**Background**

Workshops that process large metal and glass sheets take them off a flat stack and stand them upright in racks or frames. Doing this with hooks and people marks the sheets and puts hands under them. They need a crane-hung vacuum lifting frame with suction cups that grips a sheet from above, lifts it and stands it upright, guided by one person.

**Goals**

- Rated load 500 kg; proof load 125 %, with the sheet level.
- Dry, airtight sheets 3.0 to 4.0 m long and 0.75 to 1.5 m wide, bowed by up to 10 mm.
- Powered turning from level to upright within 40 s. It must stop and hold at any angle.
- Grip for at least twice the rated load, level and upright, and for 15 minutes after a power cut.
- An audible alarm when the vacuum is low or the power fails.
- Release only by a deliberate action of both hands.
- The hoist stays locked until the grip is safe.

**Constraints**

- It hangs from the single hook of a 1 t hoist. Own mass at most 350 kg.
- At most 2.4 m from a level sheet's upper face to the seat of the hook.
- Supply 200 V three-phase, 1,200 W in all. There is no compressed air at the work place.
- The hoist's interlock accepts a voltage-free contact.
- Dry indoor use.
- Six lifters a year, built by a steel fabrication and machining shop. Welding jigs are worthwhile at that number. Press tools and dies are not, and a pattern or simple mould is justified only for a piece that repeats many times in each lifter.

---

**What an upright sheet asks**

Level, 500 kg is an easy load: 4.9 kN straight into the cups. Upright, friction alone carries it. I count 0.5 on a dry sheet, and 220 mm of a 240 mm lip as sealed, since the lip flattens. That is 0.038 m², or 3.0 kN a pad at 80 kPa.

After a power cut the vacuum falls. I set the leak test at 3.4 kPa in 2 minutes, so 15 minutes cost 25 kPa and leave about 54. Eight pads then hold 8 x 0.038 x 54,000 x 0.5 = 8.2 kN, 1.7 times the load, which is too little. Ten would do, but the fifth arm would lie at the beam's middle, where I want the mast and its tank. Twelve pads on six arms give 12.3 kN, 2.5 times the load.

**Reaching the sheets**

A fixed beam short enough for a 3 m sheet leaves a 4 m sheet hanging far over its end pads. So the beam telescopes. An 80 mm square tube slides in each end of a 90 mm one on PTFE-lined strips, held by two tommy screws and a wing screw. The end pads set from 2,430 to 3,370 mm apart. Carriages slide along the arms, and the rows set from 384 to 994 mm apart on all six.

Upright, each carriage is pulled along its arm with about 490 N. A wing screw turned by hand, at some 4 N m, would clamp with 2 kN and at a friction of 0.12 hold 240 N on each of two faces, 480 N in all. So an M10 hex bolt clamps it, tightened to 20 N m with the torque wrench supplied: 10 kN, or 2.4 kN of hold. I estimate that this bends the arm's 3 mm walls at 265 MPa, which S355 bears. The hold is to be tested, and the arm's cap or the beam stops a carriage that slips.

The beam is 90 x 90 x 4 in S355. Fully out, the three pairs of pads on one side bend it at the hinge with 818 N x (180 + 435 + 1,395) mm = 1.64 kN m, which is 46 MPa before its own weight.

Twist matters more. Upright, two end pads twist an extension with 818 N x 0.545 m = 446 N m. A bolt in a slot stops the travel. Cut through the wall, that slot would open the tube, and its torsion constant would drop from 2.4 million to about 20,000 mm⁴. So the wall is 6 mm and the slot is milled 4 deep, leaving a 2 mm floor.

**Standing it up from one hook**

The beam hangs on a hinge at the foot of an upright mast. A hinge range of 90 degrees looks natural, but the mast hangs free. The upright sheet lies 470 mm to one side of the hinge, and the hinge lies 1,060 mm below the lifting bar. The whole swings until its weight is under the hook: sin a = 500 x 470 / (810 x 1,060), so 16 degrees. The mast starts 4.5 degrees the other way, and the beam's own offset adds a little. I estimate 22 degrees in all, so the hinge must turn 112. I give it 115.

The sheet asks 4,905 N x 0.47 m = 2,305 N m at the hinge, about 2,480 with the beam's weight. A gearbox on the hinge would put that moment into a post: 2,480 N m on a 40 x 40 x 3 tube is over 500 MPa. An electric ram between the mast's top rail and a crank on the beam turns it into push and pull. It needs no air or oil supply.

The crank's radius is 187 mm. Upright, the ram's lever is 126 mm, so it needs 19.7 kN, and the 24.5 kN ram gives 3,090 N m. Level, load and beam pull with 620 N m, and on the 69 mm lever the ram gives 1,680. The full 115 degrees take 311 of its 320 mm stroke. A brake holds it when the motor stops.

At full travel the ram pushes with about 20.6 kN, 208 mm right of centre. A middle post at 115 mm shortens the top rail's span. With it I estimate 170 MPa in the 40 x 40 x 4 rail; without it, 257. The right hinge takes 17.7 kN of the thrust and 3.5 of weight. Its 20 mm pin in 42CrMo4 bends at about 240 MPa, and its two bushes bear 27 MPa.

The lifting bar is 30 mm, also 42CrMo4: 3.97 kN x 136 mm on 2,651 mm³ is 204 MPa. It is pinned, so it pulls out for a new sling.

**Pads that follow the sheet**

Each pad hangs on a 16 mm stem between two springs, 21.5 N/mm together. Its 409 N share takes 19 mm of the 25 mm downward travel. A 10 mm bow adds 5, and the proof load on a flat sheet takes 24. When the lifter lands, its weight takes 12 of the 15 mm upward. A spherical bearing lets the pad rock 7.5 degrees. Upright, the stem bends over 129 mm from swivel to bush, at about 142 MPa in C45 with the pad's own weight. Two bolts in an upright slot set each hanger's height over 66 mm.

**Holding on without power**

A 0.4 kW dry vane pump of 12 m³/h feeds the pads through a check valve. A 200 mm square tube, 270 long, makes a 9.7 litre tank that backs them. Unpowered, the control valve rests on suction and the tank's valve stands open, so a cut wire cannot drop the sheet. Two release buttons in series blow the pump's exhaust into the pads, and the tank is shut off meanwhile. The hoist's contact closes at 80 kPa, or when the lifter is released.

Air crosses the telescopes in coiled hoses. Each pad has its own 8 mm hose, with slack for its travel, on a plain riser that lifts it clear of the pad's ribs. The feed hose crosses from mast to beam in a loop that the tilt draws out, and the pendant's cord crosses on the hinge line.

**Making six a year**

Mast, beam and arms are mostly sawn hollow section and laser-cut plate, welded in jigs and painted. Closed tubes get 4 mm vents. The hinge bosses are reamed in line after welding, because welding pulls them. Pins, stems and spring caps are turned. Beyond the jigs, only the pad gets tooling of its own: at 72 a year its shapes justify a sand-casting pattern for the A356 plate and a press mould for the NBR seal. Pump, ram, valves, switchgear, gauges and sling are bought.

The mast is dressed first with pump, valves and wired box. Then the beam is pinned on, then the ram. Pipework, extensions, carriages with their hangers and the handle follow, and the sling goes on last. A pad's seal changes by undoing eight M5 screws.

**Check against the brief**

- Rated load: met by these sums. The 125 % proof, level: to be tested.
- Sheet sizes: met. At their closest the lips span 2,670 x 624 mm. On a 4 m sheet they stop 195 mm from each end.
- Bow of 10 mm: met, as 15 - 10 = 5 mm of spring still press the lowest pads on when the highest have used their 15 mm. On landing the crane must keep a little weight, or the highest pads reach their stops.
- Upright within 40 s: the time is met on paper, 31 s at 10 mm/s. That the sheet gets fully upright is not shown. The mast's swing is an estimate and leaves only 2 to 3 degrees to spare, so it is to be worked out from the weighed masses, and the upright end is to be tested at rated load. It stops and holds at any angle on the brake.
- Twice the load: met on paper, 3.7 times upright at 80 kPa and 2.5 after 15 minutes, and level twice as much. Friction and leakage are to be tested.
- Alarm: met while the pads hold more than 5 kPa, in a power cut too. With empty pads a cut is silent; whether it must sound then is an open question to the buyer. A buffer unit that stops after 10 minutes would fall silent before the grip ends, so this one feeds on without a time limit. Lamp and buzzer take 0.1 A, so its 0.6 Ah allows over 5 hours; at the leak test's rate the pads are empty in about 2. The red lamp and the buzzer both run through the 5 kPa contact, so they do not drain the battery once the pads are empty.
- Two-handed release: missed, as nothing notices a push button that is tied down. A two-hand relay must take each button separately and act only when both are pressed together after both were let go. Such relays are commonly 22.5 mm wide and over 100 deep, and the box's upper rail has 13 mm left, so the box's layout, the wiring and one more core in the pendant's cord have to be worked out. Hoist lock: met for gripping, by a voltage-free contact at 80 kPa, but missed on release, as the release relay frees the hoist while the pads may still hold the sheet. A second voltage-free contact, in series with the relay's, must wait until the pads are empty. The switch senses the pipework and not each pad, so a closed cock or end valve would hide an empty pad from it, and a pad's cock turned by one hand would let go. So plain fittings join all twelve pads to the pipework, since every sheet takes them all; a worn seal then stops work until it is changed.
- Mass: met. The first estimate was 285 kg; the pieces as drawn add up to about 310 of the 350 allowed, to be weighed. With the load, the hook carries 810 kg of the hoist's 1 t, and 935 at proof.
- Height to the hook: met, 2.13 m with the springs fully down.
- Power: not shown. Two 0.4 kW motors at about 70 % efficiency and 26 W of controls come to 1.17 of the 1.2 kW, and that efficiency is a guess. The makers' input figures must settle it before release. To be measured.

Some weak spots stay open, and the buyer has yet to be asked whether his work allows them. A light sheet stands upright sooner, so the operator judges the angle by eye. The front edge of a 1.5 m sheet swings about 490 mm below its level height, so the crane must lift first. With every hanger set highest, and the ram run past its limit switch to the end of its stroke, the upper edge of a 1.5 m sheet comes within about 70 mm of the mast.

One other I do not accept. Nothing senses that the load has landed before release. While the pads hold vacuum, a load-measuring shackle at the hook must block the release until clearly less than the lifter's own weight hangs there, since a 3.0 x 0.75 m sheet of 1 mm steel adds only 18 kg; 270 mm of height are free for it. Its limit, which must also suit a sheet that stands upright in its rack, its cable's way down the sling and its amplifier's place in the full box have to be worked out.

The two-hand relay, the shackle and the hoist lock's second contact are not in the model that follows, and I hold back its release until all three are.

design.py (build123d, millimetres) builds the pieces and their assembly, and ends with product, the parts list, where each made piece names the folder of its shop programs. Its other words: bodies: what moves as one, the first standing still; joins: how the copies of a body hold; joints: a tree, each at 0 in the pose drawn; stops: copies that meet at the end of a range; loops: pins that close a linkage; followers: pushed along until they touch; springs: their two ends; cables: drawn only; order: each copy with the way it comes from, and how far; show: about six seconds of the product at work; stands: false if it is held, hung or bolted down; mounted: what a wall, door or bench holds; carries: the load of its use; yearly: how many are made in a year; spec: the ratings, loads, sizes and flows of such a product; drives: what moves each axis; tools: tool points with their payload. Part 1 of 4:

FILE: design.py
"""Crane-hung tilting vacuum lifter: a mast with pump, control box and power cylinder, a telescoping beam, six arms and twelve sprung pads."""
import math
from collections import namedtuple

from build123d import *


# ---------------------------------------------------------------- layout
HANG = 280  # pad lips above the floor, as it hangs from the crane
DROP = 545  # beam's middle above the pad lips
MAST_Y = 80  # the mast passes so far behind the beam's middle
PIVOT_DROP = 75  # and runs on so far to the tilt axis, toward the sheet
LEAN = 4.5  # the mast hangs with its lifting bar over the centre of gravity
PAD_X = (470, 725, 1495)
ROW = 455  # pads from the beam's middle
ARM_OFFSET = 70  # each arm lies so far outside its pads
HIGH_HANGER, HIGH_LIFT, HIGH_OUT = 5, 60, 15
TILT_RANGE = (0, 115)  # beam against mast, from the LEVEL to the TILT limit switch; the mast swings back, and the rated sheet stands upright
PAYLOAD = 500  # kg

# ---------------------------------------------------------------- mast: origin level with the beam's middle
MAST_TUBE, WALL, TOP_RAIL_WALL = 40, 3, 4
POST_X, POST_FOOT, POST_TOP = 290, -PIVOT_DROP - 25, 910
MID_POST_X = 115
BOTTOM_RAIL_Z, BOX_RAIL_Z = 140, (630, 830)
LUG_T = 12
LIFT_BAR_D, LIFT_BAR_Z, LIFT_LUG_R = 30, 985, 26
COLLAR_D, COLLAR_T = 42.4, 14  # the sling's legs pull their eyes against these
CROSS_PIN_D, CROSS_PIN_L, CROSS_PIN_WALL, CROSS_PIN_CHAMFER, CROSS_PIN_SLOT = 5, 40, 1, 1, 0.6  # spring pin ISO 8752, through lugs and collars
SLING_X, SLING_TOP_X, SLING_RISE, SLING_W, SLING_T, EYE_PLAY, EYE_KNEE = 168, 26, 440, 38, 5, 1.5, 23
LINK_W, LINK_D = 170, 18
EAR_TUBE, EAR_WALL, EAR_OUT, EAR_DROP, EAR_SLANT = 25, 2, 100, 85, 25
TRAY_TUBE_W, TRAY_TUBE_L, TRAY_TUBE_X = 60, 220, (-243, 68)
TRAY_W, TRAY_D, TRAY_T, TRAY_X = 290, 210, 6, -100
CAP_T = 3
TANK, TANK_WALL, TANK_L, TANK_X = 200, 5, 270, -45  # reserve tank of 9.7 litres under the bottom rail, clear of an upright sheet
TANK_CAP_T, TANK_PORT = 8, -65  # the port lies in the cap's lower front corner
SHELF_L, SHELF_W, SHELF_T, SHELF_Y, SHELF_Z = 130, 70, 10, 70, 190
BRACKET_X, BRACKET_T, BRACKET_NOSE = 50, 6, 12  # two brackets carry the valve shelf
BOSS_D, BOSS_L = 30, 44
PIN_D, PIN_PLAY, PIN_THREAD_L, PIN_RELIEF, PIN_PROUD = 20, 0.05, 24, 3.5, 0.3
PIN_HEAD_D, PIN_HEAD_H, PIN_FLATS = 26, 7, 22  # a spanner holds the head while the lock nut is run on
PIN_WASHER_D, PIN_WASHER_T = 30, 6  # DIN 7349 M12, which bridges the thread's relief
LUG_HOLE = PIN_D + 0.25  # drilled before welding, with play for the weld's pull
PIN_BUSH_OD, BUSH_L = 23, 20  # wrapped bush 20 x 23 x 20
SLIP = 0.2  # play of a round piece in a cut or drilled hole
BOND_STUD_D, BOND_STUD_L, BOND_FLANGE_H, BOND_X, BOND_Z = 6, 12, 1, -225, -25  # weld studs on the backs of mast and beam, for the earth strap

# ---------------------------------------------------------------- power cylinder: origin at its top pin
CYL_X, CYL_TOP_Y, CYL_TOP_Z = 208, -34, 880
CYL_LUG_T, CYL_LUG_R, CYL_EYE_D, CYL_EYE_W, CYL_EYE_GAP = 10, 22, 40, 25, 26
CYL_ROD_D, CYL_TUBE_D, CYL_TUBE_END, CYL_STRIKER_X = 35, 58, 605, -42
CYL_ROD_TOP, CYL_BORE_TOP = 620, -150
CYL_MOTOR_AT, CYL_MOTOR_D, CYL_GLAND = (15, -85), 90, (-18, -128, -178)
STRIKER_D, STRIKER_TOP, DOG_Z, DOG_D, DOG_FLAT, DOG_RAMP = 10, -200, -260, 22, 16, 7
SWITCH_W, SWITCH_H, SWITCH_Y, PLUNGER_D, ROLLER_D, PLUNGER_LIFT = 16, 36, (22, 62), 8, 10, 3  # the limit switches lie behind the striker rod
SEAM = 1  # width and depth of the line where a cover meets its case
CYL_THRUST, CYL_SPEED, CYL_STROKE = 24500, 10, 320  # N, mm/s and mm
CRANK_PIN_Y, CRANK_PIN_Z, CRANK_R, CRANK_BAND, CRANK_T = 10, 96, 24, 12, 15

# ---------------------------------------------------------------- beam: origin at its middle
BEAM, BEAM_WALL, BEAM_L = 90, 4, 1980
EXT, EXT_WALL, EXT_END = 80, 6, 1595
EXT_L, EXT_IN, EXT_OUT = 1255, 280, 190  # length and travel, which ends short of the coil's union
STRIP_L, STRIP_W, STRIP_Y, STRIP_T, TAIL_STRIP_T = 60, 16, 20, 1, 0.5  # PTFE-lined strips on which the extension slides
STOP_X, STOP_BOLT_D, STOP_SLOT_W, STOP_SLOT_DEPTH = 900, 12, 14, 4
SCREW_PAD_L, SCREW_PAD_W, SCREW_PAD_T, SCREW_PAD_HOLE = 34, 20, 10, 8  # welded on where a tube's wall is too thin for a thread
WASHER_T = 1.6  # ISO 7089 M6
PIVOT_LUG_R, PIVOT_LUG_ROOT, PIVOT_LUG_TOE, PIVOT_GAP = 25, 70, 6, 46
ARM, ARM_SLOT, ARM_HALF, END_ARM_HALF = 45, 21, 504, 450
ARM_CAP_W, ARM_CAP_H, ARM_CAP_T = 50, 116, 6
PACKING_L = 60
WING_CLAMP_X, TOMMY_X, TOMMY_TURN = 805, (545, 860), (70, 116, -157, -88)
CLAMP_BOSS_D, CLAMP_BOSS_H = 24, 17
TOMMY_L, TOMMY_THREAD_L, TOMMY_HEAD_D, TOMMY_HEAD_H = 100, 34, 20, 24
TOMMY_BAR_D, TOMMY_BAR_L, TOMMY_BAR_THREAD_L, TOMMY_RELIEF, TOMMY_SET = 10, 160, 10, 2, 68
HANDLE_X, HANDLE_Z, HANDLE_REACH, HANDLE_D, HANDLE_WALL, HANDLE_BEND = 300, -18, 640, 22, 2, 40
SOCKET_D, SOCKET_BORE, SOCKET_L, KNOB_Y = 40, 23, 80, -105
RUNG_Y, COPE = -148, 6  # the rung's ends wrap so far round the handle's tube
FLAT_Y, FLAT_W, FLAT_T = -500, 62, 5
SHEET, BEND_R, CORNER_GAP = 1.5, 1.5, 0.2
HOLDER_L, HOLDER_W, HOLDER_H = 290, 52, 45
PENDANT_L, PENDANT_W, PENDANT_H, PENDANT_SCREW_X, PENDANT_CORD_X = 280, 42, 22, 100, -20
BUTTON_D, BUTTON_X, STOP_BUTTON_X = 20, range(-80, 40, 38), 86  # start, grip, tilt and level
RELEASE_X, GUARD_D, GUARD_H = 123, 30, 10  # one release button for each hand, sunk in a collar

# ---------------------------------------------------------------- pipework on the beam
PIPE_Y, PIPE_Z, PIPE_D, PIPE_WALL, PIPE_END = -67, 38, 17.2, 3.2, 1054  # heavy wall
BRANCH_X, BRANCH_Y, BRANCH_Z = 637, 380, 70
PIPE_TAPER, PIPE_GAUGE_L, PIPE_THREAD_L = 1 / 16, 6.4, 12.5  # ISO 7-1 R3/8
PIPE_IN, PIPE_TAP_L = 9, 11.5  # wrenched so far into its Rp3/8 hole, with sealant
BLOCK_W, BLOCK_D, BLOCK_H, BLOCK_FOOT, BLOCK_BOLT_Z = 30, 30, 81, 9, 19
FEED_X, TEE_RUN, TEE_RISE = 365, 76, 23
TEE_IN, TEE_BORE_L = 18, 22  # the tee's cutting rings take the pipes at any turn, and 4 longer or shorter
REDUCER_L = 12  # no valve here or at the pads: the vacuum switch senses only the pipework
STAY_Y, STAY_X, STAY_T, STAY_W = 345, 546, 12, 20  # a stay on the inner arm carries each branch pipe
CLIP_BORE, CLIP_LINER, CLIP_T, CLIP_W, CLIP_SCREW_X, CLIP_END = 16.6, 2, 1, 15, 18, 25.5  # P-clip DIN 3016, whose liner the pipe squeezes
MANIFOLD, MANIFOLD_H, MANIFOLD_L, GAUGE_X, AIRWAY = 25, 25, 170, 50, 8.5
END_MANIFOLD_X, END_MANIFOLD_W, END_MANIFOLD_L, END_MANIFOLD_H = 1410, 40, 100, 30
END_BORE_X, END_BORE_Z, END_GAUGE_Y, END_BOLT_X = -7, 13, 26, 10
GAUGE_RISE = 42
ELBOW_H, ELBOW_REACH, TAIL_REACH, FITTING_H, STUD_L = 15.5, 23.5, 32, 21, 7
COIL_R, COIL_TURNS = 24, 20

# ---------------------------------------------------------------- hanger: origin at the lip's middle, +y away from the beam
ANGLE, ANGLE_T = 65, 8
LIP_REACH, LIP_T = 15, 6  # the carriage's lip lies so far over the arm
HEIGHT_SLOT, BAR_BOLT_Z = 90, (470, 495)
TONGUE_W, TONGUE_H, TONGUE_L, TONGUE_Y = 43, 20, 100, 36
CLAMP_D, CLAMP_T = 56, 8
BAR_W, BAR_T, BAR_FOOT, BAR_TOP, BAR_Y = 60, 12, 225, 538, -55  # set highest, the bar still passes under the branch manifold
GUIDE_PLATE_H, GUIDE_PLATE_T, GUIDE_BOLT_Z = 115, 8, (284, 324)
GUIDE_W, GUIDE_H, GUIDE_Z, GUIDE_TIP = 50, 70, 266, 37
SLEEVE_D, SLEEVE_FOOT, SLEEVE_TOP, SLEEVE_NOSE_D, SLEEVE_NOSE_L = 36, 212, 307, 30, 12
POCKET_D, POCKET_H = 31, 52  # the upper spring's seat
SPIGOT_D, SPIGOT_L = 22.5, 15  # carries the lower bush inside the lower spring
STEM_D, BUSH_OD = 16, 18  # wrapped bush 16 x 18 x 20
FLOAT_UP, FLOAT_DOWN = 15, 25
STEM_FOOT, STEM_SHOULDER, STEM_LOW_L, STEM_TOP_L, STEM_PLAIN_L, STEM_HOLE = 95, 341, 46, 31, 3, 12.5
STEM_NUT_H = 14.4  # ISO 7040 M12: the stem's knob is tightened on it
STOP_D, STOP_BORE, SPRING_CAP_T, SEAT_T = 21, 16.5, 4, 3
JAM_NUT_H, WING_HOLE = 8, 17  # ISO 4035 M16: the nut locks the stem in the fork and clamps the wing plate
SPRING_OD = 30  # the pair gives 21.5 N/mm: a pad's rated 409 N takes 19 of the 25 mm down, the lifter's weight 12 of the 15 up
LOWER_WIRE, LOWER_COILS, LOWER_PRELOAD = 3.2, 7.5, 26  # free, each spring is longer by its preload
UPPER_WIRE, UPPER_COILS, UPPER_PRELOAD = 4, 10.5, 16
WING_L, WING_W, WING_T, STOP_KNOB_X, STOP_KNOB_L = 102, 32, 8, 37, 50
FORK_W, FORK_D, FORK_FOOT, FORK_TOP, FORK_SLOT, FORK_SLOT_TOP = 40, 35, 53, 117, 14.2, 93
SWIVEL_Z, SWIVEL = 68, 7.5
BALL_BORE, BALL_OD, BALL_W, BALL_RING_W, BALL_D = 10, 22, 14, 10.5, 19  # spherical plain bearing ISO 12240-1 K 10
BOND_GAP = 0.02  # its ring is set in the lug with retaining compound
PAD_LUG_L, PAD_LUG_T, PAD_LUG_TOP = 100, 8, 88
PAD_BASE_L, PAD_BASE_W, PAD_BASE_T, PAD_BOLT_X = 152, 40, 6, 64
PAD_D, PLATE_D, PLATE_Z, PLATE_TOP, PAD_SEAT_Z, DRAFT = 240, 186, 12, 21, 36, 2
SEAT_L, SEAT_W, RIB_T, RIB_HIGH, RIB_LOW, CAST_R, CAST_STOCK = 158, 32, 7, 33, 27, 2.5, 2.5
RIB_SPAN, SCREW_BOSS_D, BOSS_TOP, PORT_Y, PORT_BOSS_D, SPOT_FACE_D = 160, 17, 27, 60, 26, 28
SEAL_RIM_D, SEAL_RIM_TOP, SEAL_T, SEAL_LIP_T = 202, 25, 4, 2
SEAL_BORE = 182  # the rim is stretched over the plate's edge
RING_OD, RING_ID, RING_T, RING_PCD, RING_COUNT = 180, 134, 4, 150, 8
LAND_D, LAND_H = 162, 3.2  # the clamp ring seats on this land, and so squeezes the seal's flange by a fifth
SCUFF_D, SCUFF_T = 90, 6
RISER_H = 33  # lifts the hose clear of the pad's ribs

# ---------------------------------------------------------------- pump set and valves
PUMP_Y, PUMP_AXIS_H, PUMP_BOLT_X, PUMP_BOLT_Y = -140, 82, (-195, -5), 65
MOTOR_X, MOTOR_D, BELL_END, PUMP_END, PUMP_D = (-272, -117), 120, -55, 85, 110
INLET_X, OUTLET_X, PUMP_GAUGE_X, PUMP_PORT_H, PUMP_GLAND = -20, 28, 76, 62, (-172, -72, 62)
RELIEF_H, RELIEF_PORT = 48, (22, 26)  # the tee's height, and its side port's reach and height
SHAFT_D, ROTOR_D, ROTOR_X, VANE_H, VANE_T = 15, 64, (-35, 50), 20, 4
PUMP_BEARING_X, PUMP_BEARING_OD, PUMP_BEARING_W = (-250, -130, -50, 54), 35, 11  # 6202
VALVE_BLOCK_L, VALVE_BLOCK_W, VALVE_BLOCK_H, VALVE_BORE_Y, VALVE_BORE_Z = 110, 45, 35, -7, 22
VALVE_BOLT_X, VALVE_BOLT_Y, NIPPLE_L = 17, 15, 74

# ---------------------------------------------------------------- control box: origin in the middle of its back, z toward the lid
BOX_X, BOX_Z, BOX_W, BOX_H, BOX_D = -78, 730, 300, 220, 174
LID_D, LID_PLAY, LID_SCREW, LID_SHOULDER_D, LID_SHOULDER_L, LID_SCREW_L = 22, 2, 13, 8, 2.5, 10
GASKET_W, GASKET_T, LID_GAP = 10, 3, 2  # the box's rim squeezes the foam by a third
HINGE_Y, HINGE_L, HINGE_D, HINGE_PIN_D, HINGE_LEAF, HINGE_T, HINGE_PLAY = 65, 48, 9, 4, 22, 2, 0.2  # two hinges on the right
LID_OPENS = 145  # until it meets the gland in the right wall
BOX_BOLT_X, BOX_BOLT_Y, STANDOFF_H, BOX_BOSS_D, BOX_BOSS_H = 120, 95, 12, 16, 8
PANEL_W, PANEL_H, PANEL_T = 280, 208, 4
EARTH_AT, EARTH_T, EARTH_BARREL_Y, EARTH_BARREL_H = (-126, -24), 0.8, 10, 12
RAIL_L, RAIL_Y, RAIL_SCREW_X, RAIL_W, RAIL_H = 276, (-63, 40), 128, 35, 7.5  # top-hat rail EN 60715
GLAND_X, GLAND_Z, GLAND_H = ((-125, -94, 63, 94, 125), (-125, -94, 94, 125)), (128, 97), 23  # front row and rear row
TOWER_X, TOWER_Z, TOWER_D, TOWER_BASE_H, TOWER_LENS_H = -7, 110, 45, 92, 42
BUZZER_X, BUZZER_Z = 0, 138  # it sounds through the box's floor
LAMP_Y, DIAL_Y, DIAL_D, DIAL_BODY_D, LAMP_HOLE = 66, -4, 76, 63, 22.3
PLUGS = {"Supply plug": (-1790, -460, 46, 80, 10), "Interlock plug": (-1790, -365, 32, 65, 8)}  # x, y, diameter, length, cord
EARTH_STUD_D, BOX_EARTH_Z, LID_EARTH = 4, 135, (-100, 70)
TIE_Z, TIE_W, TIE_T, TIE_REACH = (330, 470), 4.8, 1.3, 43  # they hold the cables to the left post
Module = namedtuple("Module", "row x w h depth upper lower")
MODULES = {  # switchgear with the names of its terminals: the tall on the upper rail, the low on the lower, 22 apart and 16 from the walls
    "Breaker": Module(1, -110, 54, 82, 70, "L1 L2 L3", "T1 T2 T3"),
    "Phase relay": Module(1, -74, 18, 90, 65, "L1 L2 L3", "11 14"),
    "Pump starter": Module(1, -42, 45, 104, 85, "L1 L2 L3 13 31 A1", "T1 T2 T3 14 32 34 A2"),
    "Reversing starter": Module(1, 26, 90, 104, 85, "L1 L2 L3 TILT LEVEL", "T1 T2 T3 A2"),
    "Release relay": Module(1, 80, 16, 80, 75, "11 21 A1", "14 24 A2"),
    "Power supply": Module(1, 113, 40, 90, 85, "L1 L2 PE", "+ -"),
    "Earth block": Module(0, -101, 22, 52, 42, "1 2 3", "4 5 6"),
    "Terminal row": Module(0, -48, 80, 52, 42, "+1 +2 -1 -2 -3 FEED RUN ON HOLD RELEASE TILT LEVEL", "+1' +2' -1' -2' -3' FEED' RUN' ON' HOLD' RELEASE' TILT' LEVEL'"),  # primed: the same block's other end; like signs are bridged
    "Fuse holder": Module(0, 3, 18, 58, 60, "IN", "OUT"),
    "Alarm battery": Module(0, 41, 54, 58, 85, "+ -", "OUT"),
    "Vacuum switch": Module(0, 91, 42, 50, 50, "COM LOW GOOD H1 H2", "LOAD BUZZ PORT TEE")}

# ---------------------------------------------------------------- sizes that follow
POST_IN, POST_OUT = POST_X - MAST_TUBE / 2, POST_X + MAST_TUBE / 2
MAST_TOP = POST_TOP + MAST_TUBE
TOP_RAIL_L, BOTTOM_RAIL_L = 2 * (POST_OUT - LUG_T), 2 * POST_IN
DECK_Z = BOTTOM_RAIL_Z + MAST_TUBE / 2
MID_POST_L, BOX_RAIL_L = POST_TOP - DECK_Z, POST_IN + MID_POST_X - MAST_TUBE / 2
BOX_RAIL_X = BOX_RAIL_L / 2 - POST_IN
EAR_KNEE = (90 - EAR_SLANT) / 2
EAR_TOP_L = EAR_OUT - EAR_TUBE / 2
EAR_SIDE_L = EAR_DROP - EAR_TUBE / 2 * (1 + math.tan(math.radians(EAR_KNEE)))
EAR_STRUT_L = EAR_TOP_L / math.cos(math.radians(EAR_SLANT))
TRAY_Y = -MAST_TUBE / 2 - TRAY_TUBE_L + TRAY_D / 2
TANK_Y, TANK_Z = (TANK - MAST_TUBE) / 2, BOTTOM_RAIL_Z - (TANK + MAST_TUBE) / 2
PIVOT_GRIP, CYL_GRIP = PIVOT_GAP + 2 * LUG_T, CYL_EYE_GAP + 2 * CYL_LUG_T
LOWER_Z = -(BEAM + ARM) / 2
SLOT_Z, UPPER_Z = LOWER_Z + (ARM + ARM_SLOT) / 2, LOWER_Z + ARM + ARM_SLOT
ARM_X = [x + ARM_OFFSET for x in PAD_X]
EXT_X, EXT_Z = EXT_END - EXT_L / 2, BEAM_WALL + STRIP_T - (BEAM - EXT) / 2  # the clamp screws press it onto its strips
EXT_TOP = EXT_Z + EXT / 2
STOP_SLOT_X, STOP_SLOT_L = STOP_X + (EXT_IN - EXT_OUT) / 2 - EXT_X, EXT_IN + EXT_OUT + STOP_BOLT_D
PACKING_T = BEAM_WALL + STRIP_T
RUNG_L, FLAT_L = 2 * (HANDLE_X - HANDLE_D / 2 + COPE), 2 * HANDLE_X - HANDLE_D
CENTRE_PIPE_L, LINK_PIPE_L = (BRANCH_X + s * FEED_X - (BLOCK_W + TEE_RUN) / 2 + PIPE_IN + TEE_IN for s in (1, -1))
END_PIPE_L = PIPE_END - BRANCH_X - BLOCK_W / 2 + PIPE_IN
BLOCK_BACK = BEAM / 2 + SCREW_PAD_T
FRONT_PIPE_L = BRANCH_Y - MANIFOLD / 2 - BLOCK_BACK - BLOCK_D + 2 * PIPE_IN
REAR_PIPE_L = BRANCH_Y - MANIFOLD / 2 + BLOCK_BACK + 2 * PIPE_IN
CLIP_R, ARM_TOP = CLIP_BORE / 2 + CLIP_LINER + CLIP_T, UPPER_Z + ARM / 2
STAY_REACH, STAY_H = BRANCH_X - STAY_X, BRANCH_Z - CLIP_R - ARM_TOP
ANGLE_H = 2 * ARM + ARM_SLOT
ARM_FACE, BAR_BACK, BAR_FACE = ARM_OFFSET - ARM / 2, BAR_Y - BAR_T / 2, BAR_Y + BAR_T / 2
GUIDE_ROOT = BAR_FACE + GUIDE_PLATE_T
GUIDE_L = GUIDE_TIP - GUIDE_ROOT
SLEEVE_L, POCKET_Z, WING_TOP = SLEEVE_TOP - SLEEVE_FOOT, SLEEVE_TOP - POCKET_H, FORK_TOP + WING_T
STEM_L, SPRING_SEAT = STEM_SHOULDER - STEM_FOOT, WING_TOP + JAM_NUT_H + SEAT_T
LOWER_FITTED, UPPER_FITTED = SLEEVE_FOOT - SPRING_SEAT, STEM_SHOULDER - POCKET_Z
STOP_TUBE_L, SKIRT_L = LOWER_FITTED - SPIGOT_L - FLOAT_UP, UPPER_FITTED - FLOAT_DOWN
PAD_BASE_TOP, LAND_Z = PAD_SEAT_Z + PAD_BASE_T, PLATE_Z - LAND_H
COLLAR_X, LIFT_PIN_X = SLING_X - (SLING_W + COLLAR_T) / 2, POST_OUT - LUG_T / 2
STOP_TIP_Z = SWIVEL_Z + (PAD_LUG_TOP - SWIVEL_Z) / math.cos(math.radians(SWIVEL)) + (STOP_KNOB_X + 4) * math.tan(math.radians(SWIVEL))
LID_W, LID_H, LID_Z = BOX_W + 2 * (SHEET + LID_PLAY), BOX_H + 2 * (SHEET + LID_PLAY), BOX_D + LID_GAP + SHEET
HINGE_X, HINGE_Z = (LID_W + HINGE_D) / 2, LID_Z - LID_D - HINGE_D / 2
PANEL_TOP = SHEET + STANDOFF_H + PANEL_T

X, Y, Z = Vector(1, 0, 0), Vector(0, 1, 0), Vector(0, 0, 1)
UP, DOWN = (Align.CENTER, Align.CENTER, Align.MIN), (Align.CENTER, Align.CENTER, Align.MAX)


def on(point, way=Z, across=None):
    """A place at point, with its z along way."""
    way = Vector(way).normalized()
    return Location(Plane(origin=point, x_dir=across or (Y if abs(way.X) > 0.9 else X), z_dir=way))


def spot(place, *point):
    return (place * Pos(*point)).position


def heading(place, way=Z):
    return spot(place, *way) - place.position


BEAM_AT = Pos(0, 0, HANG + DROP)
MAST_AT = BEAM_AT * Pos(0, MAST_Y, 0) * Rot(LEAN, 0, 0)
TILT_AT = MAST_AT * Pos(0, 0, -PIVOT_DROP)
_, PIVOT_Y, PIVOT_Z = TILT_AT.position - BEAM_AT.position
TOP_PIN, CRANK_PIN = spot(MAST_AT, CYL_X, CYL_TOP_Y, CYL_TOP_Z), spot(BEAM_AT, CYL_X, CRANK_PIN_Y, CRANK_PIN_Z)
CYL_AT, CYL_L = on(TOP_PIN, TOP_PIN - CRANK_PIN), (TOP_PIN - CRANK_PIN).length


def stroke(angle):
    """How far the cylinder's rod runs out for that tilt."""
    return round((TILT_AT.position + (CRANK_PIN - TILT_AT.position).rotate(Axis.X, angle) - TOP_PIN).length - CYL_L)


SWITCH_Z = [DOG_Z - stroke(angle) + s * (DOG_FLAT / 2 - 1) for angle, s in zip(TILT_RANGE, (1, -1))]  # LEVEL, TILT: each roller has just climbed the dog at its end of the range

# ---------------------------------------------------------------- holes
THREADS = {  # major diameter, pitch, tap drill; G is ISO 228, and Rp of ISO 7-1 has the same sizes
    "M4": (4, 0.7, 3.3), "M5": (5, 0.8, 4.2), "M6": (6, 1, 5), "M8": (8, 1.25, 6.8), "M10": (10, 1.5, 8.5), "M12": (12, 1.75, 10.2), "M16": (16, 2, 14),
    "G1/8": (9.728, 0.907, 8.8), "G1/4": (13.157, 1.337, 11.8), "G3/8": (16.662, 1.337, 15.25)}
CLEAR = {"M4": 4.5, "M5": 5.5, "M6": 6.6, "M8": 9, "M10": 11, "M12": 13, "M16": 16.2}
VENT = 4  # lets the air out of a tube that is welded shut
Drilled = namedtuple("Drilled", "at along d depth thread thread_depth ream sink", defaults=(None, 0, False, 0))


def tapped(at, along, size, depth):
    """A blind thread, with two pitches of drilled hole under it."""
    return Drilled(at, along, THREADS[size][2], round(depth + 2 * THREADS[size][1], 1), size, depth)


def tapped_through(at, along, size, wall):
    return tapped(at, along, size, round(wall + 2.5 * THREADS[size][1], 1))


def vent(at, along):
    return Drilled(at, along, VENT, 2 * WALL)


def pinned(width, z):
    """A hole along x for a cross pin."""
    return Drilled((-width / 2, 0, z), X, CROSS_PIN_D, width + 2)


def drill(holes):
    """Cuts the holes, each with its drill point, from the part that is being built."""
    for hole in holes:
        with Locations(on(hole.at, hole.along)):
            Cylinder(hole.d / 2, hole.depth, align=UP, mode=Mode.SUBTRACT)
            with Locations((0, 0, hole.depth)):
                Cone(hole.d / 2, 0, hole.d / 2 / math.tan(math.radians(59)), align=UP, mode=Mode.SUBTRACT)
            if hole.thread:
                Cylinder(THREADS[hole.thread][0] / 2, hole.thread_depth, align=UP, mode=Mode.SUBTRACT)
            if hole.sink:
                Cone(hole.sink / 2, 0, hole.sink / 2, align=UP, mode=Mode.SUBTRACT)


SIDES = (-1, 1)
RING_SCREWS = [Vector(RING_PCD / 2, 0, 0).rotate(Axis.Z, 360 / RING_COUNT * k) for k in range(RING_COUNT)]
BORE_Y = PIPE_Y + BLOCK_BACK
HOLES = {
    "Post": [Drilled((-MAST_TUBE / 2, 0, -PIVOT_DROP), X, BOSS_D + SLIP, MAST_TUBE + 2)],
    "Top rail": [vent((0, MAST_TUBE / 2, 0), -Y)],
    "Bottom rail": [vent(((MID_POST_X + POST_X) / 2, 0, -MAST_TUBE / 2), Z)],
    "Mid post": [vent((0, MAST_TUBE / 2, MAST_TUBE), -Y)],
    "Box rail": [vent((0, MAST_TUBE / 2, 0), -Y)],
    "Box boss": [tapped_through((0, 0, BOX_BOSS_H), -Z, "M6", BOX_BOSS_H)],
    "Lifting lug": [pinned(2 * LIFT_LUG_R, LUG_T / 2)],
    "Lifting bar": [pinned(LIFT_BAR_D, s * x) for s in SIDES for x in (COLLAR_X, LIFT_PIN_X)],
    "Sling collar": [pinned(COLLAR_D, COLLAR_T / 2)],
    "Ear top": [vent((EAR_TOP_L / 2, 0, -EAR_TUBE / 2), Z)],
    "Tray tube": [vent((0, TRAY_TUBE_L / 2, -MAST_TUBE / 2), Z)],
    "Tank port cap": [tapped_through((TANK_PORT, TANK_PORT, TANK_CAP_T), -Z, "G1/4", TANK_CAP_T)],
    "Valve shelf": [tapped_through((s * VALVE_BOLT_X, VALVE_BOLT_Y, SHELF_T), -Z, "M6", SHELF_T) for s in SIDES],
    "Pivot boss": [Drilled((0, 0, 0), Z, PIN_BUSH_OD, BOSS_L + 3, ream=True, sink=PIN_BUSH_OD + 1), Drilled((0, 0, BOSS_L), -Z, PIN_BUSH_OD - 1, 2, sink=PIN_BUSH_OD + 1)],
    "Cylinder lug": [Drilled((0, 0, CYL_LUG_T), -Z, LUG_HOLE, CYL_LUG_T + 3)],
    "Pivot lug": [Drilled((0, 0, LUG_T), -Z, LUG_HOLE, LUG_T + 3)],
    "Crank plate": [Drilled((CRANK_PIN_Y, CRANK_PIN_Z, CRANK_T), -Z, PIN_BUSH_OD, CRANK_T + 3, ream=True)],
    "Beam": [hole for s in SIDES for hole in (
        *(Drilled((s * x, 0, BEAM / 2), -Z, CLEAR["M12"], 2 * BEAM_WALL) for x in (WING_CLAMP_X, *TOMMY_X)), Drilled((s * STOP_X, 0, -BEAM / 2), Z, CLEAR["M12"], 2 * BEAM_WALL))],
    "Screw pad": [tapped_through((s * SCREW_PAD_HOLE, 0, SCREW_PAD_T), -Z, "M6", SCREW_PAD_T) for s in SIDES],
    "Arm tube": [vent((0, ARM, -ARM / 2), Z)],
    "Clamp boss": [tapped_through((0, 0, CLAMP_BOSS_H), -Z, "M12", CLAMP_BOSS_H)],
    "Tommy screw": [Drilled((-TOMMY_HEAD_D / 2, 0, TOMMY_L - TOMMY_HEAD_H / 2), X, TOMMY_BAR_D + SLIP, TOMMY_HEAD_D + 2)],
    "Handle socket": [Drilled((0, 0, SOCKET_L), -Z, SOCKET_BORE, SOCKET_L + 2), tapped_through((SOCKET_D / 2, 0, -KNOB_Y - BEAM / 2), -X, "M8", (SOCKET_D - SOCKET_BORE) / 2 + 1)],
    "Handle rung": [vent((0, 0, -HANDLE_D / 2), Z), *(Drilled((s * HANDLE_X, -HANDLE_D / 2, 0), Y, HANDLE_D, HANDLE_D + 2) for s in SIDES)],  # the ends are coped to the loop
    "Pipe block": [
        Drilled((0, BORE_Y, BLOCK_FOOT + BLOCK_H), -Z, 8, BLOCK_FOOT + BLOCK_H - PIPE_Z), tapped((0, BORE_Y, BLOCK_FOOT + BLOCK_H), -Z, "G1/4", 9),
        Drilled((-BLOCK_W / 2, BORE_Y, PIPE_Z), X, THREADS["G3/8"][2], BLOCK_W + 2), *(tapped((s * BLOCK_W / 2, BORE_Y, PIPE_Z), -s * X, "G3/8", PIPE_TAP_L) for s in SIDES),
        Drilled((0, 0, BRANCH_Z), -Y, THREADS["G3/8"][2], BLOCK_D + 2), tapped((0, 0, BRANCH_Z), -Y, "G3/8", PIPE_TAP_L), tapped((0, -BLOCK_D, BRANCH_Z), Y, "G3/8", PIPE_TAP_L),
        *(Drilled((s * SCREW_PAD_HOLE, -BLOCK_D, BLOCK_BOLT_Z), Y, CLEAR["M6"], BLOCK_D + 2) for s in SIDES)],
    "Branch manifold": [
        *(Drilled((s * MANIFOLD_L / 2, 0, 0), -s * X, AIRWAY, MANIFOLD_L / 2) for s in SIDES), *(tapped((s * MANIFOLD_L / 2, 0, 0), -s * X, "G1/4", 9.5) for s in SIDES),
        tapped((0, -MANIFOLD / 2, 0), Y, "G3/8", PIPE_TAP_L), *(tapped((s * GAUGE_X, 0, MANIFOLD_H / 2), -Z, "G1/8", 13.5) for s in SIDES)],
    "End manifold": [
        *(Drilled((END_BORE_X, s * END_MANIFOLD_L / 2, END_BORE_Z), -s * Y, AIRWAY, END_MANIFOLD_L / 2) for s in SIDES),
        *(tapped((END_BORE_X, s * END_MANIFOLD_L / 2, END_BORE_Z), -s * Y, "G1/4", 9.5) for s in SIDES), tapped((-END_MANIFOLD_W / 2, 0, END_BORE_Z), X, "G1/4", 9.5),
        *(tapped((END_BORE_X, s * END_GAUGE_Y, END_MANIFOLD_H), -Z, "G1/8", 14) for s in SIDES),
        *(Drilled((END_BOLT_X, s * SCREW_PAD_HOLE, END_MANIFOLD_H), -Z, CLEAR["M6"], END_MANIFOLD_H + 2) for s in SIDES)],
    "Valve manifold": [
        *(Drilled((s * VALVE_BLOCK_L / 2, VALVE_BORE_Y, VALVE_BORE_Z - 2), -s * X, 10, VALVE_BLOCK_L / 2) for s in SIDES),
        *(tapped((s * VALVE_BLOCK_L / 2, VALVE_BORE_Y, VALVE_BORE_Z - 2), -s * X, "G3/8", PIPE_TAP_L) for s in SIDES),
        tapped((0, VALVE_BORE_Y, VALVE_BLOCK_H), -Z, "G1/4", 9.5),
        *(Drilled((s * VALVE_BOLT_X, VALVE_BOLT_Y, VALVE_BLOCK_H), -Z, CLEAR["M6"], VALVE_BLOCK_H + 2) for s in SIDES)],
    "Pipe stay": [tapped((STAY_REACH - CLIP_SCREW_X, STAY_H, STAY_T / 2), -Y, "M6", 12)],
    "Tongue": [tapped((TONGUE_W, 0, 0), -X, "M10", 23)],
    "Hanger bar": [*(tapped_through((0, -BAR_T / 2, z), Y, "M8", BAR_T) for z in BAR_BOLT_Z), *(Drilled((0, -BAR_T / 2, z), Y, CLEAR["M8"], BAR_T + 2) for z in GUIDE_BOLT_Z)],
    "Guide plate": [tapped_through((0, z - BAR_FOOT, GUIDE_PLATE_T), -Z, "M8", GUIDE_PLATE_T) for z in GUIDE_BOLT_Z],
    "Guide tube": [Drilled((0, 0, GUIDE_H / 2), -Z, SLEEVE_D + SLIP, GUIDE_H + 2)],
    "Guide sleeve": [Drilled((0, 0, -SPIGOT_L), Z, BUSH_OD, SPIGOT_L + SLEEVE_L - POCKET_H + 3, ream=True, sink=BUSH_OD + 1)],
    "Wing plate": [tapped_through((s * STOP_KNOB_X, 0, WING_T), -Z, "M8", WING_T) for s in SIDES],
    "Fork": [
        tapped_through((0, 0, FORK_TOP), -Z, "M16", FORK_TOP - FORK_SLOT_TOP), Drilled((0, FORK_D / 2, SWIVEL_Z), -Y, BALL_BORE, FORK_D / 2 - 2, ream=True),
        tapped_through((0, -FORK_D / 2, SWIVEL_Z), Y, "M8", (FORK_D - FORK_SLOT) / 2)],
    "Pad lug": [Drilled((0, 0, PAD_LUG_T), -Z, BALL_OD, PAD_LUG_T + 3, ream=True)],
    "Pad plate": [
        *(tapped(p + LAND_Z * Z, Z, "M5", 7.5) for p in RING_SCREWS), *(tapped((s * PAD_BOLT_X, 0, PAD_SEAT_Z), -Z, "M8", 16) for s in SIDES),
        tapped_through((0, PORT_Y, BOSS_TOP), -Z, "G1/4", BOSS_TOP - LAND_Z)],
    "Clamp ring": [Drilled(p, Z, CLEAR["M5"], RING_T + 2, sink=11.2) for p in RING_SCREWS],
    "Mounting plate": [*(tapped_through((s * RAIL_SCREW_X, y, PANEL_T), -Z, "M4", PANEL_T) for s in SIDES for y in RAIL_Y), tapped_through((*EARTH_AT, PANEL_T), -Z, "M4", PANEL_T)],
}


# ================================================================ shapes that several pieces share
def box_section(plane, w, h, wall):
    """Cold-formed hollow section, with corners of twice the wall."""
    with BuildSketch(plane) as section:
        RectangleRounded(w, h, 2 * wall)
        RectangleRounded(w - 2 * wall, h - 2 * wall, wall, mode=Mode.SUBTRACT)
    return section.sketch


def box_tube(plane, w, h, wall, length, holes=()):
    """A length of hollow section that starts on plane."""
    section = box_section(plane, w, h, wall)
    with BuildPart() as tube:
        extrude(section, amount=length, dir=plane.z_dir)
        drill(holes)
    return tube.part


def rail(length, holes, wall=WALL):
    return box_tube(Plane.YZ.offset(-length / 2), MAST_TUBE, MAST_TUBE, wall, length, holes)


def arm_tube(length):
    return box_tube(Plane.ZX, ARM, ARM, WALL, length, HOLES["Arm tube"])


def ear_tube(length, start, end, holes=()):
    """Along x, with its mitres in degrees; a positive one leans toward +x as it rises."""
    section = box_section(Plane.YZ.offset(-EAR_TUBE), EAR_TUBE, EAR_TUBE, EAR_WALL)
    with BuildPart() as tube:
        extrude(section, amount=length + 2 * EAR_TUBE, dir=X)
        split(bisect_by=Plane((0, 0, 0), z_dir=X.rotate(Axis.Y, start)), keep=Keep.TOP)
        split(bisect_by=Plane((length, 0, 0), z_dir=X.rotate(Axis.Y, end)), keep=Keep.BOTTOM)
        drill(holes)
    return tube.part


def round_tube(d, wall, length, holes=()):
    with BuildPart() as tube:
        with BuildSketch():
            Circle(d / 2)
            Circle(d / 2 - wall, mode=Mode.SUBTRACT)
        extrude(amount=length)
        drill(holes)
    return tube.part


def plate(w, h, t, corner, cut=(), holes=()):
    """A laser-cut rectangle on z = 0; cut lists (x, y, d) of the holes that the laser makes."""
    with BuildPart() as flat:
        with BuildSketch():
            RectangleRounded(w, h, corner)
            for x, y, d in cut:
                with Locations((x, y)):
                    Circle(d / 2, mode=Mode.SUBTRACT)
        extrude(amount=t)
        drill(holes)
    return flat.part


def turned(profile, holes=()):
    """A piece of revolution about z, from its (radius, z) corners."""
    with BuildPart() as piece:
        with BuildSketch(Plane.XZ):
            Polygon(*profile, align=None)
        revolve(axis=Axis.Z)
        drill(holes)
    return piece.part


def tangent(point, centre, radius, side):
    """Where a line from point touches the circle; side 1 passes it on the left."""
    point, centre = Vector(point), Vector(centre)
    away = point - centre
    return centre + away.normalized().rotate(Axis.Z, -side * math.degrees(math.acos(radius / away.length))) * radius


def pan(w, h, depth, cut=()):
    """A sheet pan, bottom on z = 0, its four walls bent up; cut lists (point, way, d) of its holes."""
    bend = BEND_R + SHEET
    with BuildPart() as sheet:
        for plane, span, run in ((Plane.XZ, w, h), (Plane.YZ, h, w)):
            with BuildSketch(plane):
                with Locations((0, depth)):
                    RectangleRounded(span, 2 * depth, bend)
                    RectangleRounded(span - 2 * SHEET, 2 * (depth - SHEET), BEND_R, mode=Mode.SUBTRACT)
                    Rectangle(2 * span, 2 * depth, align=(Align.CENTER, Align.MIN), mode=Mode.SUBTRACT)
            extrude(amount=run / 2 - bend, both=True)
            with BuildSketch(plane):  # above the corner reliefs the walls nearly meet
                with Locations(*((s * (span - SHEET) / 2, bend + SHEET) for s in SIDES)):
                    Rectangle(SHEET, depth - bend - SHEET, align=(Align.CENTER, Align.MIN))
            extrude(amount=run / 2 - SHEET - CORNER_GAP, both=True)
        for point, way, d in cut:
            with Locations(on(point, way)):
                Cylinder(d / 2, 4 * SHEET, mode=Mode.SUBTRACT)
    return sheet.part


def pin_profile(grip):
    """Headed pin with an M12 end; the head's underside is z = 0 and the shoulder stands just proud of the joint."""
    r, head, shoulder = (PIN_D - PIN_PLAY) / 2, PIN_HEAD_D / 2, -grip - PIN_PROUD
    tip = shoulder - PIN_THREAD_L
    return [(0, tip), (4.8, tip), (6, tip + 1.2), (6, shoulder - PIN_RELIEF), (4.7, shoulder - PIN_RELIEF), (4.7, shoulder),
            (r - 0.5, shoulder), (r, shoulder + 0.5), (r, 0), (head, 0), (head, PIN_HEAD_H), (0, PIN_HEAD_H)]


def flatted_pin(grip):
    blank = turned(pin_profile(grip))
    with BuildPart() as pin:
        add(blank)
        with Locations(*((0, s * (PIN_FLATS + PIN_HEAD_H) / 2, 0) for s in SIDES)):  # spanner flats
            Box(PIN_HEAD_D, PIN_HEAD_H, PIN_HEAD_H, align=UP, mode=Mode.SUBTRACT)
    return pin.part


def pipe_end():
    """Chamfer, taper thread and run-out, from the pipe's end at z = 0."""
    def crest(z):
        return (THREADS["G3/8"][0] + (z - PIPE_GAUGE_L) * PIPE_TAPER) / 2

    return [(crest(0.9) - 0.9, 0), (crest(0.9), 0.9), (crest(PIPE_THREAD_L), PIPE_THREAD_L), (PIPE_D / 2, PIPE_THREAD_L + 1)]


def pipe(length, plain_end=False):
    inside = PIPE_D / 2 - PIPE_WALL
    far = [(PIPE_D / 2, 0)] if plain_end else pipe_end()
    return turned([(inside, 0), *pipe_end(), *((r, length - z) for r, z in reversed(far)), (inside, length)])


def spring(wire, length):
    """The room that the coil takes as fitted."""
    return round_tube(SPRING_OD, wire, length)


# ================================================================ mast
def make_post():
    return box_tube(Plane.XY.offset(POST_FOOT), MAST_TUBE, MAST_TUBE, WALL, POST_TOP - POST_FOOT, HOLES["Post"])


def make_top_rail():
    return rail(TOP_RAIL_L, HOLES["Top rail"], TOP_RAIL_WALL)


def make_bottom_rail():
    return rail(BOTTOM_RAIL_L, HOLES["Bottom rail"])


def make_box_rail():
    return rail(BOX_RAIL_L, HOLES["Box rail"])


def make_box_boss():
    with BuildPart() as boss:
        Cylinder(BOX_BOSS_D / 2, BOX_BOSS_H, align=UP)
        drill(HOLES["Box boss"])
    return boss.part


def make_mid_post():
    return box_tube(Plane.XY, MAST_TUBE, MAST_TUBE, WALL, MID_POST_L, HOLES["Mid post"])


def make_ear_top():
    return ear_tube(EAR_TOP_L, 0, 45, HOLES["Ear top"])


def make_ear_side():
    return ear_tube(EAR_SIDE_L, -45, EAR_KNEE)


def make_ear_strut():
    return ear_tube(EAR_STRUT_L, -EAR_KNEE, EAR_SLANT)


def make_tray_tube():
    return box_tube(Plane.ZX, MAST_TUBE, TRAY_TUBE_W, WALL, TRAY_TUBE_L, HOLES["Tray tube"])


def make_tray_cap():
    return plate(TRAY_TUBE_W, MAST_TUBE, CAP_T, 2 * WALL)


def make_pump_tray():
    return plate(TRAY_W, TRAY_D, TRAY_T, 5, [(x - TRAY_X, PUMP_Y - TRAY_Y + s * PUMP_BOLT_Y, CLEAR["M8"]) for x in PUMP_BOLT_X for s in SIDES])


def make_lifting_lug():
    """Closes the top rail's end and carries the lifting bar."""
    foot, neck = POST_TOP - LIFT_BAR_Z, MAST_TOP - LIFT_BAR_Z
    left, right = (tangent((s * MAST_TUBE / 2, neck), (0, 0), LIFT_LUG_R, -s) for s in SIDES)
    with BuildPart() as lug:
        with BuildSketch():
            with BuildLine():
                Polyline(left, (-MAST_TUBE / 2, neck), (-MAST_TUBE / 2, foot), (MAST_TUBE / 2, foot), (MAST_TUBE / 2, neck), right)
                ThreePointArc(right, (0, LIFT_LUG_R), left)
            make_face()
            Circle(LIFT_BAR_D / 2 + SLIP, mode=Mode.SUBTRACT)
        extrude(amount=LUG_T)
        drill(HOLES["Lifting lug"])
    return lug.part


def make_lifting_bar():
    """Pinned in its lugs, so that it bends freely and comes out for a new sling."""
    with BuildPart() as bar:
        Cylinder(LIFT_BAR_D / 2, 2 * POST_OUT)
        drill(HOLES["Lifting bar"])
    return bar.part


def make_sling_collar():
    return round_tube(COLLAR_D, (COLLAR_D - LIFT_BAR_D) / 2 - SLIP, COLLAR_T, HOLES["Sling collar"])


def make_cylinder_lug():
    """Hangs under the top rail; the pin is the origin."""
    top = POST_TOP - CYL_TOP_Z
    back = (MAST_TUBE / 2 - CYL_TOP_Y - 2 * TOP_RAIL_WALL, top)
    heel = tangent(back, (0, 0), CYL_LUG_R, 1)
    with BuildPart() as lug:
        with BuildSketch():
            with BuildLine():
                Polyline((-CYL_LUG_R, 0), (-CYL_LUG_R, top + MAST_TUBE - 2 * TOP_RAIL_WALL), (-MAST_TUBE / 2 - CYL_TOP_Y, top + MAST_TUBE - 2 * TOP_RAIL_WALL), (-MAST_TUBE / 2 - CYL_TOP_Y, top), back, heel)
                ThreePointArc(heel, (0, -CYL_LUG_R), (-CYL_LUG_R, 0))
            make_face()
        extrude(amount=CYL_LUG_T)
        drill(HOLES["Cylinder lug"])
    return lug.part


def make_pivot_boss():
    with BuildPart() as boss:
        Cylinder(BOSS_D / 2, BOSS_L, align=UP)
        drill(HOLES["Pivot boss"])
    return boss.part


def make_tank():
    return box_tube(Plane.YZ.offset(-TANK_L / 2), TANK, TANK, TANK_WALL, TANK_L)


def make_tank_cap():
    return plate(TANK, TANK, TANK_WALL, 2 * TANK_WALL)


def make_tank_port_cap():
    return plate(TANK, TANK, TANK_CAP_T, 2 * TANK_WALL, holes=HOLES["Tank port cap"])


def make_valve_shelf():
    return plate(SHELF_L, SHELF_W, SHELF_T, 5, holes=HOLES["Valve shelf"])

def make_shelf_bracket():
    """Stands on the bottom rail's rear face, whose middle is the origin."""
    root, top = MAST_TUBE / 2 - 2 * WALL, SHELF_Z - BOTTOM_RAIL_Z
    front, rear = (SHELF_Y + s * SHELF_W / 2 - MAST_TUBE / 2 for s in SIDES)
    with BuildPart() as bracket:
        with BuildSketch():
            Polygon((0, -root), (front, -root), (rear, top - BRACKET_NOSE), (rear, top), (front, top), (0, root), align=None)
        extrude(amount=BRACKET_T)
    return bracket.part


def make_pivot_pin():
    return flatted_pin(PIVOT_GRIP)


def make_cylinder_pin():
    return flatted_pin(CYL_GRIP)


def make_valve_manifold():
    with BuildPart() as block:
        Box(VALVE_BLOCK_L, VALVE_BLOCK_W, VALVE_BLOCK_H, align=UP)
        drill(HOLES["Valve manifold"])
    return block.part


# ================================================================ control box
GLANDS = [((x, -BOX_H / 2, z), -Y) for row, z in zip(GLAND_X, GLAND_Z) for x in row] + [((BOX_W / 2, 0, GLAND_Z[0]), X)]
BOX_BOLTS = [(s * BOX_BOLT_X, t * BOX_BOLT_Y) for s in SIDES for t in SIDES]
BOX_CUT = [
    *(((x, y, 0), Z, CLEAR["M6"]) for x, y in BOX_BOLTS), *((point, way, CLEAR["M16"]) for point, way in GLANDS), ((TOWER_X, BOX_H / 2, TOWER_Z), Y, LAMP_HOLE),
    ((BUZZER_X, -BOX_H / 2, BUZZER_Z), -Y, LAMP_HOLE), ((-BOX_W / 2, 0, BOX_EARTH_Z), -X, EARTH_STUD_D),
    ((-BOX_W / 2, 0, LID_Z - LID_SCREW), -X, 6.4)]  # the last takes a clinch nut M5
LID_CUT = [((0, LAMP_Y, 0), Z, LAMP_HOLE), ((0, DIAL_Y, 0), Z, DIAL_BODY_D + 1), ((*LID_EARTH, 0), Z, EARTH_STUD_D), ((LID_W / 2, 0, LID_SCREW), X, LID_SHOULDER_D + 2 * SLIP)]
HOLDER_CUT = [*(((s * PENDANT_SCREW_X, 0, 0), Z, CLEAR["M4"]) for s in SIDES), ((PENDANT_CORD_X, 0, 0), Z, CLEAR["M12"])]


def make_box():
    return pan(BOX_W, BOX_H, BOX_D, BOX_CUT)


def make_box_lid():
    return pan(LID_W, LID_H, LID_D, LID_CUT)


def make_mounting_plate():
    return plate(PANEL_W, PANEL_H, PANEL_T, 4, [(x, y, CLEAR["M6"]) for x, y in BOX_BOLTS], HOLES["Mounting plate"])


# ================================================================ beam, arms and handle
def make_beam():
    return box_tube(Plane.YZ.offset(-BEAM_L / 2), BEAM, BEAM, BEAM_WALL, BEAM_L, HOLES["Beam"])


def make_extension():
    section = box_section(Plane.YZ, EXT, EXT, EXT_WALL)
    with BuildPart() as tube:
        extrude(section, amount=EXT_L / 2, both=True)
        with BuildSketch(Plane.XY.offset(-EXT / 2)):  # the stop bolt runs in this blind slot; its floor keeps the tube closed against the twist of an upright sheet
            with Locations((STOP_SLOT_X, 0)):
                SlotOverall(STOP_SLOT_L, STOP_SLOT_W)
        extrude(amount=STOP_SLOT_DEPTH, mode=Mode.SUBTRACT)
    return tube.part


def make_screw_pad():
    return plate(SCREW_PAD_L, SCREW_PAD_W, SCREW_PAD_T, 3, holes=HOLES["Screw pad"])


def make_extension_cap():
    return plate(EXT, EXT, CAP_T, 2 * EXT_WALL)


def make_lower_arm_tube():
    return arm_tube(2 * ARM_HALF)


def make_upper_arm_tube():
    return arm_tube(ARM_HALF - BEAM / 2)


def make_lower_end_tube():
    return arm_tube(2 * END_ARM_HALF)


def make_upper_end_tube():
    return arm_tube(END_ARM_HALF - EXT / 2)


def make_arm_cap():
    return plate(ARM_CAP_W, ARM_CAP_H, ARM_CAP_T, 3)


def make_packing():
    return plate(ARM - 4 * WALL, PACKING_L, PACKING_T, 3)


def make_pivot_lug():
    """Saddles the beam's lower rear corner; the pin is the origin."""
    corner = Vector(BEAM / 2 - PIVOT_Y, -BEAM / 2 - PIVOT_Z)
    front, top = corner - PIVOT_LUG_ROOT * X, corner + PIVOT_LUG_ROOT * Y
    low, high = front - PIVOT_LUG_TOE * Y, top + PIVOT_LUG_TOE * X
    under, over = tangent(low, (0, 0), PIVOT_LUG_R, -1), tangent(high, (0, 0), PIVOT_LUG_R, 1)
    with BuildPart() as lug:
        with BuildSketch() as outline:
            with BuildLine():
                Polyline(over, high, top, corner, front, low, under)
                ThreePointArc(under, (PIVOT_LUG_R, 0), over)
            make_face()
            fillet(outline.vertices().sort_by_distance(corner)[0], 2 * BEAM_WALL)
        extrude(amount=LUG_T)
        drill(HOLES["Pivot lug"])
    return lug.part


def make_crank_plate():
    """A collar round the beam, with the eye that the power cylinder pushes on."""
    out, pin = BEAM / 2 + CRANK_BAND, Vector(CRANK_PIN_Y, CRANK_PIN_Z)
    corner = 2 * BEAM_WALL + CRANK_BAND
    front, back = (-out, BEAM / 2), (out - corner - CRANK_BAND, out)  # the neck is cut back for the fork at full tilt
    nose, neck = tangent(front, pin, CRANK_R, 1), tangent(back, pin, CRANK_R, -1)
    with BuildPart() as crank:
        with BuildSketch() as outline:
            with BuildLine():
                Polyline(nose, front, (-out, -out), (out, -out), (out, out), back, neck)
                ThreePointArc(neck, pin + CRANK_R * Y, nose)
            make_face()
            fillet([v for v in outline.vertices() if min(abs(v.X), abs(v.Y)) > out - 1 and v.Y < out + 1], corner)
            fillet(outline.vertices().sort_by_distance(back)[0], CRANK_T / 2)
            with Locations((0, -SLIP)):  # it rests on the beam's top
                RectangleRounded(BEAM + 2 * SLIP, BEAM + 2 * SLIP, 2 * BEAM_WALL, mode=Mode.SUBTRACT)
        extrude(amount=CRANK_T)
        drill(HOLES["Crank plate"])
    return crank.part


def make_clamp_boss():
    with BuildPart() as boss:
        Cylinder(CLAMP_BOSS_D / 2, CLAMP_BOSS_H, align=UP)
        drill(HOLES["Clamp boss"])
    return boss.part


TOMMY_PROFILE = [(0, 0), (4.8, 0), (6, 1.2), (6, TOMMY_L - TOMMY_HEAD_H), (TOMMY_HEAD_D / 2, TOMMY_L - TOMMY_HEAD_H), (TOMMY_HEAD_D / 2, TOMMY_L), (0, TOMMY_L)]
TOMMY_BAR_END = [(0, -TOMMY_BAR_THREAD_L), (2.3, -TOMMY_BAR_THREAD_L), (3, 0.7 - TOMMY_BAR_THREAD_L), (3, -TOMMY_RELIEF), (2.25, -TOMMY_RELIEF), (2.25, 0), (TOMMY_BAR_D / 2, 0)]


def make_tommy_screw():
    return turned(TOMMY_PROFILE, HOLES["Tommy screw"])


def make_tommy_bar():
    return turned(TOMMY_BAR_END + [(r, TOMMY_BAR_L - z) for r, z in reversed(TOMMY_BAR_END)])


def make_handle_socket():
    with BuildPart() as socket:
        Cylinder(SOCKET_D / 2, SOCKET_L, align=UP)
        drill(HOLES["Handle socket"])
    return socket.part


def make_handle_loop():
    with BuildPart() as loop:
        with BuildLine() as path:
            FilletPolyline((-HANDLE_X, -BEAM / 2), (-HANDLE_X, -HANDLE_REACH), (HANDLE_X, -HANDLE_REACH), (HANDLE_X, -BEAM / 2), radius=HANDLE_BEND)
        with BuildSketch(Plane((-HANDLE_X, -BEAM / 2, 0), z_dir=-Y)):
            Circle(HANDLE_D / 2)
            Circle(HANDLE_D / 2 - HANDLE_WALL, mode=Mode.SUBTRACT)
        sweep(path=path.line)
    return loop.part


def make_handle_rung():
    with BuildPart() as rung:
        with BuildSketch(Plane.YZ):
            Circle(HANDLE_D / 2)
            Circle(HANDLE_D / 2 - HANDLE_WALL, mode=Mode.SUBTRACT)
        extrude(amount=RUNG_L / 2, both=True)
        drill(HOLES["Handle rung"])
    return rung.part


def make_handle_flat():
    return plate(FLAT_L, FLAT_W, FLAT_T, 2, [(point[0], 0, d + 5.5) for point, _, d in HOLDER_CUT])  # holes for the pendant's screw heads and cord


def make_pendant_tray():
    return pan(HOLDER_L, HOLDER_W, HOLDER_H, HOLDER_CUT)


# ================================================================ pipework
def make_centre_pipe():
    return pipe(CENTRE_PIPE_L, plain_end=True)


def make_link_pipe():
    return pipe(LINK_PIPE_L, plain_end=True)


def make_end_pipe():
    return pipe(END_PIPE_L)


def make_front_branch_pipe():
    return pipe(FRONT_PIPE_L)


def make_rear_branch_pipe():
    return pipe(REAR_PIPE_L)


def make_pipe_block():
    """Its back, y = 0, lies on a screw pad on the beam's front face."""
    with BuildPart() as block:
        with Locations((0, 0, BLOCK_FOOT)):
            Box(BLOCK_W, BLOCK_D, BLOCK_H, align=(Align.CENTER, Align.MAX, Align.MIN))
        drill(HOLES["Pipe block"])
    return block.part


def make_pipe_stay():
    """Stands on an inner arm, the middle of its foot at the origin, and reaches under the branch pipe."""
    half, knee, tip = STAY_W / 2, STAY_H - STAY_W, STAY_REACH + CLIP_R
    with BuildPart() as stay:
        with BuildSketch():
            Polygon((-half, 0), (half, 0), (half + knee, knee), (tip, knee), (tip, STAY_H), (knee, STAY_H), (-half, STAY_H - knee - half), align=None)
        extrude(amount=STAY_T)
        drill(HOLES["Pipe stay"])
    return stay.part


def make_branch_manifold():
    with BuildPart() as block:
        Box(MANIFOLD_L, MANIFOLD, MANIFOLD_H)
        drill(HOLES["Branch manifold"])
    return block.part


def make_end_manifold():
    with BuildPart() as block:
        Box(END_MANIFOLD_W, END_MANIFOLD_L, END_MANIFOLD_H, align=UP)
        drill(HOLES["End manifold"])
    return block.part


# ================================================================ hanger and pad
def make_carriage_angle():
    """The leg along y lies against the arm; the leg along x carries the hanger bar."""
    with BuildPart() as angle:
        with BuildSketch():
            Rectangle(ANGLE, ANGLE_T, align=Align.MIN)
            Rectangle(ANGLE_T, ANGLE, align=Align.MIN)
        extrude(amount=ANGLE_H / 2, both=True)
        with BuildSketch(Plane.XZ):  # height setting
            with Locations((ARM_FACE, 0)):
                SlotCenterToCenter(HEIGHT_SLOT, CLEAR["M8"], rotation=90)
        extrude(amount=-ANGLE_T, mode=Mode.SUBTRACT)
    return angle.part


def make_carriage_lip():
    """Welded on the angle's top; the carriage hangs on it, and it leaves the tongue half its play."""
    return plate(ANGLE_T + LIP_REACH, ANGLE, LIP_T, 2)


def make_tongue():
    """Welded to the angle; it takes the hanger's moment into the arm's slot."""
    with BuildPart() as tongue:
        Box(TONGUE_W, TONGUE_L, TONGUE_H, align=(Align.MIN, Align.CENTER, Align.CENTER))
        drill(HOLES["Tongue"])
    return tongue.part


def make_clamp_plate():
    return round_tube(CLAMP_D, (CLAMP_D - CLEAR["M10"]) / 2, CLAMP_T)


def make_hanger_bar():
    with BuildPart() as bar:
        with Locations((0, 0, BAR_FOOT)):
            Box(BAR_W, BAR_T, BAR_TOP - BAR_FOOT, align=UP)
        drill(HOLES["Hanger bar"])
    return bar.part


def make_guide_plate():
    with BuildPart() as flat:
        with BuildSketch():
            RectangleRounded(BAR_W, GUIDE_PLATE_H, 3, align=(Align.CENTER, Align.MIN))
        extrude(amount=GUIDE_PLATE_T)
        drill(HOLES["Guide plate"])
    return flat.part
